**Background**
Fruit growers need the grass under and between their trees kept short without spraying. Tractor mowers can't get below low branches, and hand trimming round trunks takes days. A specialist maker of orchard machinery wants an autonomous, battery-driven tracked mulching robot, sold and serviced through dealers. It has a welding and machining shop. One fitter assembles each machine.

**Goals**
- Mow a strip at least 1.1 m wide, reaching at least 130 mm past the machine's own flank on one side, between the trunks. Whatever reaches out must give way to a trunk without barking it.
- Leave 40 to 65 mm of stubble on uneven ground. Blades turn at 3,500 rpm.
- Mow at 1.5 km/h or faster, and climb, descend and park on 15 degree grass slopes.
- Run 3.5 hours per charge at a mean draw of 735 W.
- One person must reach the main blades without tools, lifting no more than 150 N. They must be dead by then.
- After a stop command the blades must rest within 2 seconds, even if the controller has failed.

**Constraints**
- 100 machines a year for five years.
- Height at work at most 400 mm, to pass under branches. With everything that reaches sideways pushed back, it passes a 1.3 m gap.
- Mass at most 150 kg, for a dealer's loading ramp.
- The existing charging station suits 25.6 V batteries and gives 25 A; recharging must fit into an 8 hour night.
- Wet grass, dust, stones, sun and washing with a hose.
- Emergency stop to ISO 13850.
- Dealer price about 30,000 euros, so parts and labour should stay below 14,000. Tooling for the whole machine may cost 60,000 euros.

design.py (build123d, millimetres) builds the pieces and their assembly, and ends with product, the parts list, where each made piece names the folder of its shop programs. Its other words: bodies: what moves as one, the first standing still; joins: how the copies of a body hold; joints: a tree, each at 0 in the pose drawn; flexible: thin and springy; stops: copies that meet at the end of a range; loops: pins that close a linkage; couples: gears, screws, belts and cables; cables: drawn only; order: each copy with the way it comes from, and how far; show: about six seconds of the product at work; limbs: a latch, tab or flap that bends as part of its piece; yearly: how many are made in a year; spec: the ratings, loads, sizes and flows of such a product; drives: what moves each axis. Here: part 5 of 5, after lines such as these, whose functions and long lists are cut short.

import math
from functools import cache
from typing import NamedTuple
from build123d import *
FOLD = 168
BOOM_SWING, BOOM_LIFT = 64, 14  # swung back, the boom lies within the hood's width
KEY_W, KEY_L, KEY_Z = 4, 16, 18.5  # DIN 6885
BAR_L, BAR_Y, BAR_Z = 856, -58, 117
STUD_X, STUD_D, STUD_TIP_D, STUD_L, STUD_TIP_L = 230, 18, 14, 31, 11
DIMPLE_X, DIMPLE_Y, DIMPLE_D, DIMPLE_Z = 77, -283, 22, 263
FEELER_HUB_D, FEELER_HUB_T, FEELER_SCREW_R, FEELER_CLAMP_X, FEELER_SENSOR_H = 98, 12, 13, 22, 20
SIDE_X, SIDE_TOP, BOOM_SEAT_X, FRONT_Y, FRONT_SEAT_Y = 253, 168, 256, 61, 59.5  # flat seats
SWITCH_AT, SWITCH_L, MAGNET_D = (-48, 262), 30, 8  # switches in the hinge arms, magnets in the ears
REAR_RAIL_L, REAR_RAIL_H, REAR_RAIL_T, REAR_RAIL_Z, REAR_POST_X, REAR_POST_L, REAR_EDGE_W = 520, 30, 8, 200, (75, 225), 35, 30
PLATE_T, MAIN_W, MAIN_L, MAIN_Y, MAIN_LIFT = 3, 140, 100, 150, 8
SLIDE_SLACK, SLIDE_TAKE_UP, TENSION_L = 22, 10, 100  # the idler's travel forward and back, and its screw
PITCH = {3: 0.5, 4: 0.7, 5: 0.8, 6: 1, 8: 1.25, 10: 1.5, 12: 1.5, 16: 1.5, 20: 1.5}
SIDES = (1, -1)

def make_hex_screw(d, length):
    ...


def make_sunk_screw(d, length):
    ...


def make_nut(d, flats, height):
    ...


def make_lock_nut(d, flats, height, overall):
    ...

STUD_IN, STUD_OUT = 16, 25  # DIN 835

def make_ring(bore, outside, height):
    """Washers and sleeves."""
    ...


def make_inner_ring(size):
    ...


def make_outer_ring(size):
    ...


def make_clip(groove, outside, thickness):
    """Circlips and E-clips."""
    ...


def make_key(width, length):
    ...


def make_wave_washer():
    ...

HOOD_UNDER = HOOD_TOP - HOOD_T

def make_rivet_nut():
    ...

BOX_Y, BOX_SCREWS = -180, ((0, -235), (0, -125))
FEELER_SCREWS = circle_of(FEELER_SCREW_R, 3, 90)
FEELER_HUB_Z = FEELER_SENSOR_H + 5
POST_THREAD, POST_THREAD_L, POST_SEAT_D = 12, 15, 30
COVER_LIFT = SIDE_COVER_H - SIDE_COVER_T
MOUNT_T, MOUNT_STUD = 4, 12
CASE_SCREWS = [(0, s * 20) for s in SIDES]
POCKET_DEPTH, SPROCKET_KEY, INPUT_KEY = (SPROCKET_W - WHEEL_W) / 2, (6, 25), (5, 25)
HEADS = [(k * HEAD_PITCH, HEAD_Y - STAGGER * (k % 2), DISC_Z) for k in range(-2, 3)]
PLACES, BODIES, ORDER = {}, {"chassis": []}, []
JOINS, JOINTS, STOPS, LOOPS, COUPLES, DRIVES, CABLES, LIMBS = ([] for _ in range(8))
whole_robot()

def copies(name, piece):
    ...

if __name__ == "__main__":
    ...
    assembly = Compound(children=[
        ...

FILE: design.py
        *copies("Countersunk screw M8x20, thread lock", make_sunk_screw(8, 20)),  # Countersunk screw M8x20, thread lock
        *copies("E-clip 6", make_clip(6, 12, 0.7)),  # E-clip 6
        *copies("E-clip 9", make_clip(9, 18.5, 1.1)),  # E-clip 9
        *copies("Hexagon screw M4x12, thread lock", make_hex_screw(4, 12)),  # Hexagon screw M4x12, thread lock
        *copies("Hexagon screw M4x16, thread lock", make_hex_screw(4, 16)),  # Hexagon screw M4x16, thread lock
        *copies("Hexagon screw M5x12, thread lock", make_hex_screw(5, 12)),  # Hexagon screw M5x12, thread lock
        *copies("Hexagon screw M5x16, thread lock", make_hex_screw(5, 16)),  # Hexagon screw M5x16, thread lock
        *copies("Hexagon screw M5x20, thread lock", make_hex_screw(5, 20)),  # Hexagon screw M5x20, thread lock
        *copies("Hexagon screw M6x16, thread lock", make_hex_screw(6, 16)),  # Hexagon screw M6x16, thread lock
        *copies("Hexagon screw M8x16, thread lock", make_hex_screw(8, 16)),  # Hexagon screw M8x16, thread lock
        *copies("Hexagon screw M8x20, thread lock", make_hex_screw(8, 20)),  # Hexagon screw M8x20, thread lock
        *copies("Hexagon screw M8x25, thread lock", make_hex_screw(8, 25)),  # Hexagon screw M8x25, thread lock
        *copies("Hexagon screw M8x30, thread lock", make_hex_screw(8, 30)),  # Hexagon screw M8x30, thread lock
        *copies("Hexagon screw M8x100", make_hex_screw(8, TENSION_L)),  # Hexagon screw M8x100
        *copies("Hexagon screw M10x45", make_hex_screw(10, 45)),  # Hexagon screw M10x45
        *copies("Inner ring 3902", make_inner_ring("3902")),  # Inner ring 3902
        *copies("Inner ring 6001", make_inner_ring("6001")),  # Inner ring 6001
        *copies("Inner ring 6002", make_inner_ring("6002")),  # Inner ring 6002
        *copies("Inner ring 6004", make_inner_ring("6004")),  # Inner ring 6004
        *copies("Inner ring 6005", make_inner_ring("6005")),  # Inner ring 6005
        *copies("Key 4x4x16", make_key(KEY_W, KEY_L)),  # Key 4x4x16
        *copies("Key 5x5x25", make_key(*INPUT_KEY)),  # Key 5x5x25
        *copies("Key 6x6x25", make_key(*SPROCKET_KEY)),  # Key 6x6x25
        *copies("Large washer M5", make_ring(5.3, 15, 1)),  # Large washer M5
        *copies("Lock nut M5", make_lock_nut(5, 8, 4.7, 6.2)),  # Lock nut M5
        *copies("Lock nut M8", make_lock_nut(8, 13, 6.8, 9.2)),  # Lock nut M8
        *copies("Lock nut M10", make_lock_nut(10, 16, 8.4, 11.4)),  # Lock nut M10
        *copies("Nut M8", make_nut(8, 13, 6.8)),  # Nut M8
        *copies("Outer ring 3902", make_outer_ring("3902")),  # Outer ring 3902
        *copies("Outer ring 6001", make_outer_ring("6001")),  # Outer ring 6001
        *copies("Outer ring 6002", make_outer_ring("6002")),  # Outer ring 6002
        *copies("Outer ring 6004", make_outer_ring("6004")),  # Outer ring 6004
        *copies("Outer ring 6005", make_outer_ring("6005")),  # Outer ring 6005
        *copies("Panel nut M16", make_nut(16, 19, 2.8)),  # Panel nut M16
        *copies("Panel nut M22", make_nut(22, 27, 3)),  # Panel nut M22
        *copies("Rivet nut M4", make_rivet_nut()),  # Rivet nut M4
        *copies("Thin nut M8", make_nut(8, 13, 4)),  # Thin nut M8
        *copies("Washer M5", make_ring(5.3, 10, 1)),  # Washer M5
        *copies("Washer M6", make_ring(6.4, 12, 1.6)),  # Washer M6
        *copies("Washer M8", make_ring(8.4, 16, 1.6)),  # Washer M8
        *copies("Washer M10", make_ring(10.5, 20, 2)),  # Washer M10
        *copies("Wave washer", make_wave_washer()),  # Wave washer
    ])

ALUMINIUM, SHEET, CASTING, STAINLESS, TURNED, ACETAL = "aluminium 6061-T6", "aluminium 5052-H32", "aluminium A356", "stainless steel 304", "stainless steel 303", "acetal (POM)"
DISC_BLUE, COVER_BLUE, ANTHRACITE, TARPAULIN = "#4c5070 plastic", "#8ea2e6 plastic", "#23292f plastic", "#18181b plastic"
STANDARDS = {"Cap screw": "ISO4762", "Hexagon screw": "ISO4017", "Button screw": "ISO7380", "Countersunk screw": "ISO10642", "Set screw": "ISO4026", "Washer": "ISO7089", "Nut": "ISO4032", "Thin nut": "ISO4035", "Lock nut": "ISO7040"}
GEARMOTOR = "planetary gearbox motor 24 V 200 W, brushless, 50:1, hollow output 16, with 1 N m spring brake and encoder"
FRAMELESS = "frameless torque motor 50 x 14, bore 26, 0.42 N m, Hall sensors, 24 V winding"
FEELER_UNIT = "angle sensor with return spring and stops, 70 degrees, 5 V, IP67"
OIL_DAMPER = "hydraulic damper with eyes 8/20, stroke 60, closed length 106, 1500 N at 10 mm/s pushed in, free when drawn out"
TRACTION_SPRING = "gas traction spring with eyes 8/22, stroke 130, closed length 258, 180 N, oil-damped return"
BLACK = {"material": "PA6-GF30", "finish": "black plastic"}
BRASS = {"material": "brass", "finish": "nickel"}
STEEL = {"material": "stainless steel", "finish": "stainless steel"}
RUBBER = {"material": "rubber EPDM", "finish": "black rubber"}
BUSH = {"material": "filled PA6 with solid lubricant", "finish": "dark grey plastic"}
CLIP = {"material": "spring steel", "finish": "blackened steel", "flexible": True}


def made(material, finish, *names, **more):
    return {name: {"folder": name.lower().replace(" ", "_"), "material": material, "finish": finish, **more} for name in names}


def thread(male, d, z0, z1, at=(0, 0), pitch=None):
    return {"male": male, "d": d, "pitch": pitch or PITCH.get(d, 1.5), "from": [*at, z0], "to": [*at, z1]}


def unit(name, grams, look, *threads):
    return {"bought": name, "grams": grams, **look, **({"threads": list(threads)} if threads else {})}


def standoff(d, height, stud, grams):
    return unit(f"male-female hexagon standoff M{d} x {height:.0f} + {stud}, brass", grams, BRASS, thread(True, d, 0, -stud), thread(False, d, height, height - min(2 * d, height - 1.5)))


def underside(screws):
    return [thread(False, 4, 0, 10, p) for p in screws]


def mowing(turns):
    return {"deck": FOLD, **{limb["name"]: limb["range"][1] for limb in LIMBS}, **{drive["joint"]: turns * (-360 if drive["joint"].endswith("disc") else 90) for drive in DRIVES}}


WORKING_DROP = 17.5

product = {
    "name": "Tracked orchard mulching robot",
    "yearly": 100,
    "pieces": {
        **made(CASTING, "dark grey paint", "Chassis"),
        **made(CASTING, "aluminium", "Link"),
        **made(ALUMINIUM, "black anodised", "Motor housing", "End shield", "Motor lid", "Wrap guard", "Nose block", "Skid flange", "Feeler hub", "Sprocket", "Idler", "Roller",
               "Axle housing", "Boom hub", "Edge rail"),
        **made(ALUMINIUM, "aluminium", "Disc hub", "Boom disc hub", "Link bracket", "Boom arm", "Boom block", "Boom knuckle"),
        **made(SHEET, "aluminium", "Left rail", "Right rail", "Front strip", "Electronics plate", "Battery strap", "Front boom angle", "Rear boom angle"),
        **made(SHEET, "black anodised", "Side strip", "Apron strip"),
        **made(STAINLESS, "stainless steel", "Crossbar", "Lengthwise member", "Front bar", "Hinge post", "Outrigger", "Outrigger stub", "Brace", "Hood post", "Gusset", "Hood plate", "Hood strut", "Hinge arm",
               "Crush sleeve", "Stop stud", "Skid tube", "Skid stem", "Skid plug", "Open hoop", "Closed hoop", "Hoop plate", "Hinge bracket", "Roller plate", "Idler slide", "Tension lug", "Wheel axle", "Sprocket washer", "Boom bracket",
               "Boom bracket leg", "Boom pivot", "Spring lug", "Boom skid", "Post cap", "Damper post"),
        **made(TURNED, "stainless steel", "Stop post", threads=[thread(True, POST_THREAD, -3, -POST_THREAD_L)]),
        **made("stainless steel 420", "stainless steel", "Blade", "Boom blade", "Drive shaft", "Spindle"),
        **made(ACETAL, DISC_BLUE, "Blade disc", "Disc cover", "Boom disc"),
        # The formed pieces have one wall thickness all over; the sheet thins on their steep sides
        **made("ASA", ANTHRACITE, "Hood", "Deck tray", "Boom shell"),
        **made("ASA", "#5c6166 plastic", "Chassis lid"),
        **made("ASA", COVER_BLUE, "Left cover", "Right cover"),
        **made("fabric", TARPAULIN, "Front skirt", "Inner skirt", "Left skirt", "Right skirt", "Fore flap", "Corner flap", "Aft flap", "Rear apron", "Rear flap"),
        **made("rubber EPDM", "black rubber", "Strap pad", "Link bumper", "Boom pad"),
        **made("foam", "black rubber", "Lid gasket"),
        **made("silicone", "grey rubber", "Thermal pad"),
        **made("FR4", "green", "Driver board", "Main board"),

        # Thread lock goes on shoulder screws, posts, standoffs and buffers too, and seals the screws that pass through the chassis wall; screws that touch ASA have a nylon patch or a lock nut instead.
        **{name: {"bought": f"{STANDARDS[kind]} {size}", "finish": "stainless steel", "material": "stainless steel A2"} for name in PLACES for kind, _, size in [name.split(",")[0].rpartition(" ")] if kind in STANDARDS},
        **{f"{ring} ring {size}": {"bought": f"BEARING {size}"} for size in ("6002", "6005") for ring in ("Inner", "Outer")},
        "Inner ring 6001": unit("deep-groove ball bearing 6001 2RS, 12 x 28 x 8", 6, STEEL),
        "Outer ring 6001": unit("deep-groove ball bearing 6001 2RS, 12 x 28 x 8", 15, STEEL),
        "Inner ring 6004": unit("deep-groove ball bearing 6004 2RS, 20 x 42 x 12", 21, STEEL),
        "Outer ring 6004": unit("deep-groove ball bearing 6004 2RS, 20 x 42 x 12", 48, STEEL),
        "Wheel spacer": unit("spacer sleeve 20.2 x 25 x 15, stainless", 20, STEEL),
        "Inner ring 3902": unit("double-row ball bearing 3902 2RS, 15 x 28 x 10", 7, STEEL),
        "Outer ring 3902": unit("double-row ball bearing 3902 2RS, 15 x 28 x 10", 16, STEEL),
        "Large washer M5": unit("large or penny washer ISO7093 M5, 15 x 1, stainless", 1.2, STEEL),
        "Support washer": unit("support washer DIN 988 22 x 32 x 2, hardened", 6.6, {"material": "spring steel", "finish": "zinc steel"}),
        "Slide stud": unit("stud DIN 835 M8 x 25, stainless, sealed with thread lock", 14, STEEL, thread(True, 8, 0, -STUD_IN), thread(True, 8, 3, STUD_OUT)),
        "Wave washer": unit("wave spring washer for bearing 6001, 27.6 x 23 x 0.3, 2 high when free, 40 N at 1", 0.4, CLIP),
        "Circlip 15": unit("shaft circlip DIN 471 15 x 1, groove 14.3 x 1.1", 0.7, CLIP),
        "Circlip 25": unit("shaft circlip DIN 471 25 x 1.2, groove 23.9 x 1.3", 1.9, CLIP),
        "Circlip 20": unit("shaft circlip DIN 471 20 x 1.2, groove 19 x 1.3", 1.3, CLIP),
        "E-clip 6": {"bought": "DIN6799 6"},
        "E-clip 9": {"bought": "DIN6799 9"},
        "Blade pin": unit("grooved pin 4 x 12, grooved at one end, ISO 8745, stainless", 1.2, STEEL),
        "Lead bush": unit("insulating grommet sleeve 5.6 x 15, with collar, for a 7 mm hole, nylon", 0.3, {"material": "PA6", "finish": "white plastic"}),
        "Link pin": unit("grooved clevis pin 8 x 77, for E-clip, stainless", 33, STEEL),
        "Hinge pin": unit("grooved clevis pin 12 x 17, for E-clip, stainless", 21, STEEL),
        "Link bush": unit("flanged plain bush 8 x 10 x 7.5, flange 15, plastic", 0.45, BUSH),
        "Hinge bush": unit("flanged plain bush 12 x 14 x 9, flange 20, plastic", 0.8, BUSH),
        "Boom bush": unit("flanged plain bush 25 x 28 x 11.5, flange 35, plastic", 2.8, BUSH),
        "Key 4x4x16": unit("feather key 4 x 4 x 16, DIN 6885 A", 1.9, {"material": "steel C45", "finish": "steel"}),
        "Key 5x5x25": unit("feather key 5 x 5 x 25, DIN 6885 A", 4.7, {"material": "steel C45", "finish": "steel"}),
        "Key 6x6x25": unit("feather key 6 x 6 x 25, DIN 6885 A", 6.7, {"material": "steel C45", "finish": "steel"}),
        "Spindle seal": unit("radial lip seal 15 x 26 x 7, NBR", 4, {"material": "rubber NBR", "finish": "black rubber"}),
        "Shaft seal": unit("radial lip seal 25 x 40 x 7, NBR", 9, {"material": "rubber NBR", "finish": "black rubber"}),
        "Wheel seal": unit("radial lip seal 26 x 42 x 7, NBR", 10, {"material": "rubber NBR", "finish": "black rubber"}),
        "Wheel cap": unit("sealing end cap 42 x 7, NBR on steel", 12, {"material": "rubber NBR", "finish": "black rubber"}),
        "Lid O-ring": unit("O-ring 84 x 1.5, NBR 70", 0.6, {"material": "rubber NBR", "finish": "black rubber"}),
        "Cartridge O-ring": unit("O-ring 91 x 2, NBR 70", 1.1, {"material": "rubber NBR", "finish": "black rubber"}),
        "Panel nut M16": unit("thin panel nut M16x1.5, hexagon 19, 2.8 thick, brass", 3.1, BRASS, thread(False, 16, 0, 2.8)),
        "Panel nut M22": unit("thin panel nut M22x1.5, hexagon 27, 3 thick, brass", 6.4, BRASS, thread(False, 22, 0, 3)),
        "Board standoff": standoff(3, MAIN_LIFT, 6, 1.8),
        "Cover standoff": standoff(5, COVER_LIFT, 12, 7),
        "Tray standoff": standoff(5, HOOD_UNDER - DIMPLE_Z, 10, 18),
        "Rail standoff": standoff(8, REAR_POST_L, 12, 41),
        "Cable gland M12": unit("brass cable gland M12 x 1.5, cable 3 to 6.5 mm, IP68", 13, BRASS, thread(True, 12, 0, -6)),
        "Cable gland M16": unit("slim cable gland M16 x 1.5, nickel-plated brass, cable 5 to 9, IP68", 22, BRASS, thread(True, 16, 0, -6)),
        "Cable gland M20": unit("slim cable gland M20 x 1.5, nickel-plated brass, cable 7 to 11, IP68", 34, BRASS, thread(True, 20, 0, -6)),
        "Vent": unit("membrane vent M12 x 1.5, IP68", 8, {"material": "PA6", "finish": "light grey plastic"}, thread(True, 12, 0, -6)),
        "Buffer": unit("rubber stop buffer 25 x 15, stud M8", 22, RUBBER, thread(True, 8, 0, -16)),
        "Cover rest": unit("rubber rest 30 x 16 with reclosable mushroom fastener, self-adhesive at both ends, 130 N", 10, RUBBER),
        "Battery buffer": unit("self-adhesive rubber buffer 19 x 9.6", 2.4, RUBBER),
        "Lid spacer": unit("spacer sleeve 5.3 x 10 x 2, stainless", 0.9, STEEL),
        "Panel gasket M5": unit("flat sealing ring 5.1 x 8 x 1, EPDM", 0.04, RUBBER),
        "Panel gasket M16": unit("flat sealing ring 16.2 x 28 x 1, EPDM", 0.5, RUBBER),
        "Panel gasket M22": unit("flat sealing ring 22.2 x 29 x 1, EPDM", 0.3, RUBBER),
        "Rivet nut M4": unit("blind rivet nut M4, reduced head, sheet 0.5-3, stainless", 1.1, STEEL, thread(False, 4, -3.5, -8)),
        **{name: unit("cable tie 4.8 x 200, nylon, UV-stabilised, 220 N", 1, {"material": "PA6", "finish": "black plastic", "flexible": True}) for name in ("Post tie", "Arm tie")},
        "Deck switch": unit("magnetic reed switch M8 x 30, normally open, 30 V 1 A, IP67", 9, BRASS, thread(True, 8, 0, SWITCH_L)),
        "Switch magnet": unit("sealed actuator magnet 8 x 6", 2, {"material": "neodymium", "finish": "nickel"}),
        "Shoulder screw": unit("shoulder screw ISO 7379 8 x 12, M6, stainless", 12, STEEL, thread(True, 6, 0, -11)),
        "Lift pin": unit("dowel pin 12 m6 x 70 with pulling thread, ISO 8735, stainless", 60, STEEL),
        "Damper sleeve": unit("spacer sleeve 10.2 x 15 x 22, stainless", 16, STEEL),
        "Damper tube": unit(OIL_DAMPER, 110, {"material": "stainless steel", "finish": "black paint"}),
        "Damper rod": unit(OIL_DAMPER, 50, STEEL),
        "Gas spring tube": unit(TRACTION_SPRING, 260, {"material": "stainless steel", "finish": "black paint"}),
        "Gas spring rod": unit(TRACTION_SPRING, 100, STEEL),
        "Rubber track": unit("rubber track 140 wide, 38 lugs at 33.4 on its steel cords, 6 under the inner face", 4800, {"material": "rubber NR", "finish": "black rubber"}),
        "Feeler rod": unit("glass-fibre rod 6 x 620", 33, {"material": "glass-fibre epoxy", "finish": "#f0d820 plastic"}),
        "Motor stator": unit(FRAMELESS, 114, {"material": "laminated silicon steel", "finish": "copper"}),
        "Motor rotor": unit(FRAMELESS, 49, {"material": "steel ring with neodymium magnets", "finish": "nickel"}),
        "Gearbox case": unit(GEARMOTOR, 1250, {"material": "steel", "finish": "blackened steel"}),
        "Gearbox output": unit(GEARMOTOR, 420, {"material": "steel", "finish": "steel"}),
        "Track motor stator": unit(GEARMOTOR, 950, {"material": "laminated silicon steel", "finish": "black paint"}),
        "Track motor rotor": unit(GEARMOTOR, 420, {"material": "steel", "finish": "steel"}),
        "Track brake": unit(GEARMOTOR, 330, {"material": "steel", "finish": "zinc steel"}),
        "Track encoder": unit(GEARMOTOR, 40, BLACK),
        "Battery": unit("lithium iron phosphate battery 25.6 V 130 Ah, 150 A, with 200 A fuse, protection board and thermistor", 27000, {"material": "ABS", "finish": "black plastic"}),
        "Isolator": unit("battery isolator switch 32 V 200 A, with key, neck M22, IP67", 110, {"material": "PA6-GF30", "finish": "red plastic"}, thread(True, 22, 0, -16)),
        "Contactor": unit("sealed DC changeover contactor 200 A, coil 24 V 0.25 A, with mirror contact", 300, BLACK, *underside(CASE_SCREWS)),
        "Brake resistor": unit("wirewound resistor 0.22 ohm 100 W, aluminium housed", 115, {"material": "aluminium", "finish": "aluminium"}, *underside(CASE_SCREWS)),
        "Fuse block": unit("fuse block 32 V 200 A, two buses, 8 fuses, with charging diode, negative bus and CAN junction", 320, BLACK, *underside(CASE_SCREWS)),
        "Computer": unit("navigation computer 24 V 12 W, with RTK receiver, modem and CAN", 620, {"material": "aluminium", "finish": "black anodised"}, *underside(CASE_SCREWS)),
        "Distributor": unit("sealed fused terminal block for power and CAN, 32 V 2 x 50 A, 16 keyed connectors, IP67", 330, BLACK, *underside([(x, y - BOX_Y) for x, y in BOX_SCREWS])),
        "Antenna": unit("GNSS and LTE antenna 135, screw-on, 5 V", 340, {"material": "ASA", "finish": "white plastic"}, thread(False, 16, 0, MOUNT_STUD + 2)),
        "Antenna mount": unit("bulkhead antenna mount M16 with coaxial centre contact, IP67", 80, BRASS, thread(True, 16, 0, -14), thread(True, 16, MOUNT_T, MOUNT_T + MOUNT_STUD)),
        "Status panel": unit("status lamp and start key 24 V 1 W, stud M16, IP67", 45, {"material": "PC", "finish": "white plastic"}, thread(True, 16, 0, -14)),
        "Stop button": unit("emergency stop button 22 mm, 30 mm head, twist release, 2 NC, short body, IP67", 35, {"material": "PA6", "finish": "red plastic"}, thread(True, 22, 0, -14)),
        "Charging contact": unit("charging contact 56, 32 V 25 A, stud M16", 90, BLACK, thread(True, 16, 0, -14)),
        "Front safety edge": unit("safety edge 10 x 16 with gripping channel for a 9 mm rim, self-adhesive, 1050 long, 8k2", 160, RUBBER),
        "Rear safety edge": unit("self-adhesive safety edge 30 x 30, 520 long, 20 overtravel, 8k2", 260, RUBBER),
        "Feeler sensor": unit(FEELER_UNIT, 110, BLACK, thread(True, 16, 0, -14)),
        "Feeler shaft": unit(FEELER_UNIT, 55, STEEL, *[thread(False, 4, FEELER_HUB_Z, FEELER_SENSOR_H + 0.5, p) for p in FEELER_SCREWS]),
        "Angle reader": unit("magnetic angle reader 44, absolute 12 bit, 5 V, stud M6", 22, BLACK, thread(True, 6, 0, -9)),
        "Pole ring": unit("magnetic pole ring 36 x 46 x 5", 22, {"material": "steel", "finish": "nickel"}),
    },
    "bodies": BODIES,
    "joins": JOINS,
    "joints": JOINTS,
    "stops": STOPS,
    "loops": LOOPS,
    "couples": COUPLES,
    "drives": DRIVES,
    "limbs": LIMBS,
    # Battery rail: 25.6 V, 150 A, from the battery and its own fuse through the isolator in the rear wall to the fuse block's first bus.
    #   It feeds the main board (5 A fuse) and, from there, the computer (0.5 A).
    # Charging contacts, 25 A, plus and minus: by their own cable over the hinge to the first bus, through a 30 A fuse and a diode that keeps them dead.
    #   So a flat battery is charged too, and the contactors stay open in the station.
    # Motor rail: 25.6 V, 145 A when all drives peak, from the first bus through contactors A and B in series to the second bus; fused 25 A to each track,
    #   50 A to each trunk and 20 A to each boom motor. B shuts first, the main board charges the drivers' capacitors through 11 ohm, and then A shuts.
    #   B's break contact puts the brake resistor across the rail, into which the discs run down in about a second with no help from the controller.
    # Stop circuit, two channels: each contactor's coil is fed through one deck switch and one contact of both stop buttons, A's in its plus lead and B's in its minus lead,
    #   so that a short between the channels blows their fuse. A pressed or broken safety edge opens both contactors, and their mirror contacts show a welded one.
    # Track brakes, 2 x 0.4 A: fed from the link between the contactors (3 A fuse in A's coil cable) and switched on the main board, a cable each; a stop leaves that link dead.
    # Logic rails on the main board: 5 V 0.5 A for the feeler and the boom's angle reader, 3.3 V 0.5 A; on each driver board: 12 V for the gates, 3.3 V for Hall sensors and encoder.
    # Track motors, 2 x 20 A peak: a driver board each, on the electronics plate; one cable each for motor with Hall sensors, and for the encoder.
    # Mowing motors, 7 x 15 A peak, 3 A each in grass: the driver board under each lid, with one cable for motor rail and CAN; three through the left trunk and two through
    #   the right one (6 mm2) and the distributor (20 A fuse at each port), the two on the boom from the fuse block.
    # Front stop button, deck switches, front safety edge and feeler: through the distributor and the signal cable over the hinge to the main board.
    # Rear stop button, rear safety edge, status panel and angle reader: a cable each to the main board. Antenna: coaxial cable to the computer.
    # All nine driver boards are alike; under the mowing motors' lids their encoder sockets stay empty.
    "cables": CABLES,
    "order": ORDER,
    "show": [{"move": {"deck": FOLD}, "seconds": 1.5},
             {"move": {**mowing(0), **{f"head {k + 1} lower link": WORKING_DROP for k in range(len(HEADS))}}, "seconds": 0.5},
             {"move": {**mowing(2), "head 2 lower link": 4, "head 3 lower link": 14, "head 3 skid": 40}, "seconds": 1.3, "steady": True},
             {"move": {**mowing(4), "head 2 lower link": WORKING_DROP, "head 3 lower link": WORKING_DROP, "head 3 skid": 0, "feeler": 50, "boom lift": 10}, "seconds": 1.3, "steady": True},
             {"move": {**mowing(6), "feeler": 0, "boom lift": 0, "boom": BOOM_SWING}, "seconds": 1.3, "steady": True}],
    # The mean draw is an estimate: 540 W for mowing, 150 for the tracks, 45 for brakes, coils and computer. 80 % of the battery lasts 3.6 hours at that.
    "spec": {"grams": 130000, "volts": 25.6, "watts": 735, "run_hours": 3.5, "use": "vehicle, outdoor", "rpm": 3500},
}
product["pieces"]["Chassis"]["threads"] = [{"male": False, "d": POST_THREAD, "pitch": 1.5, "from": [s * STUD_X, FRONT_Y, BAR_Z], "to": [s * STUD_X, FRONT_Y + POST_THREAD_L + 3, BAR_Z]} for s in SIDES]
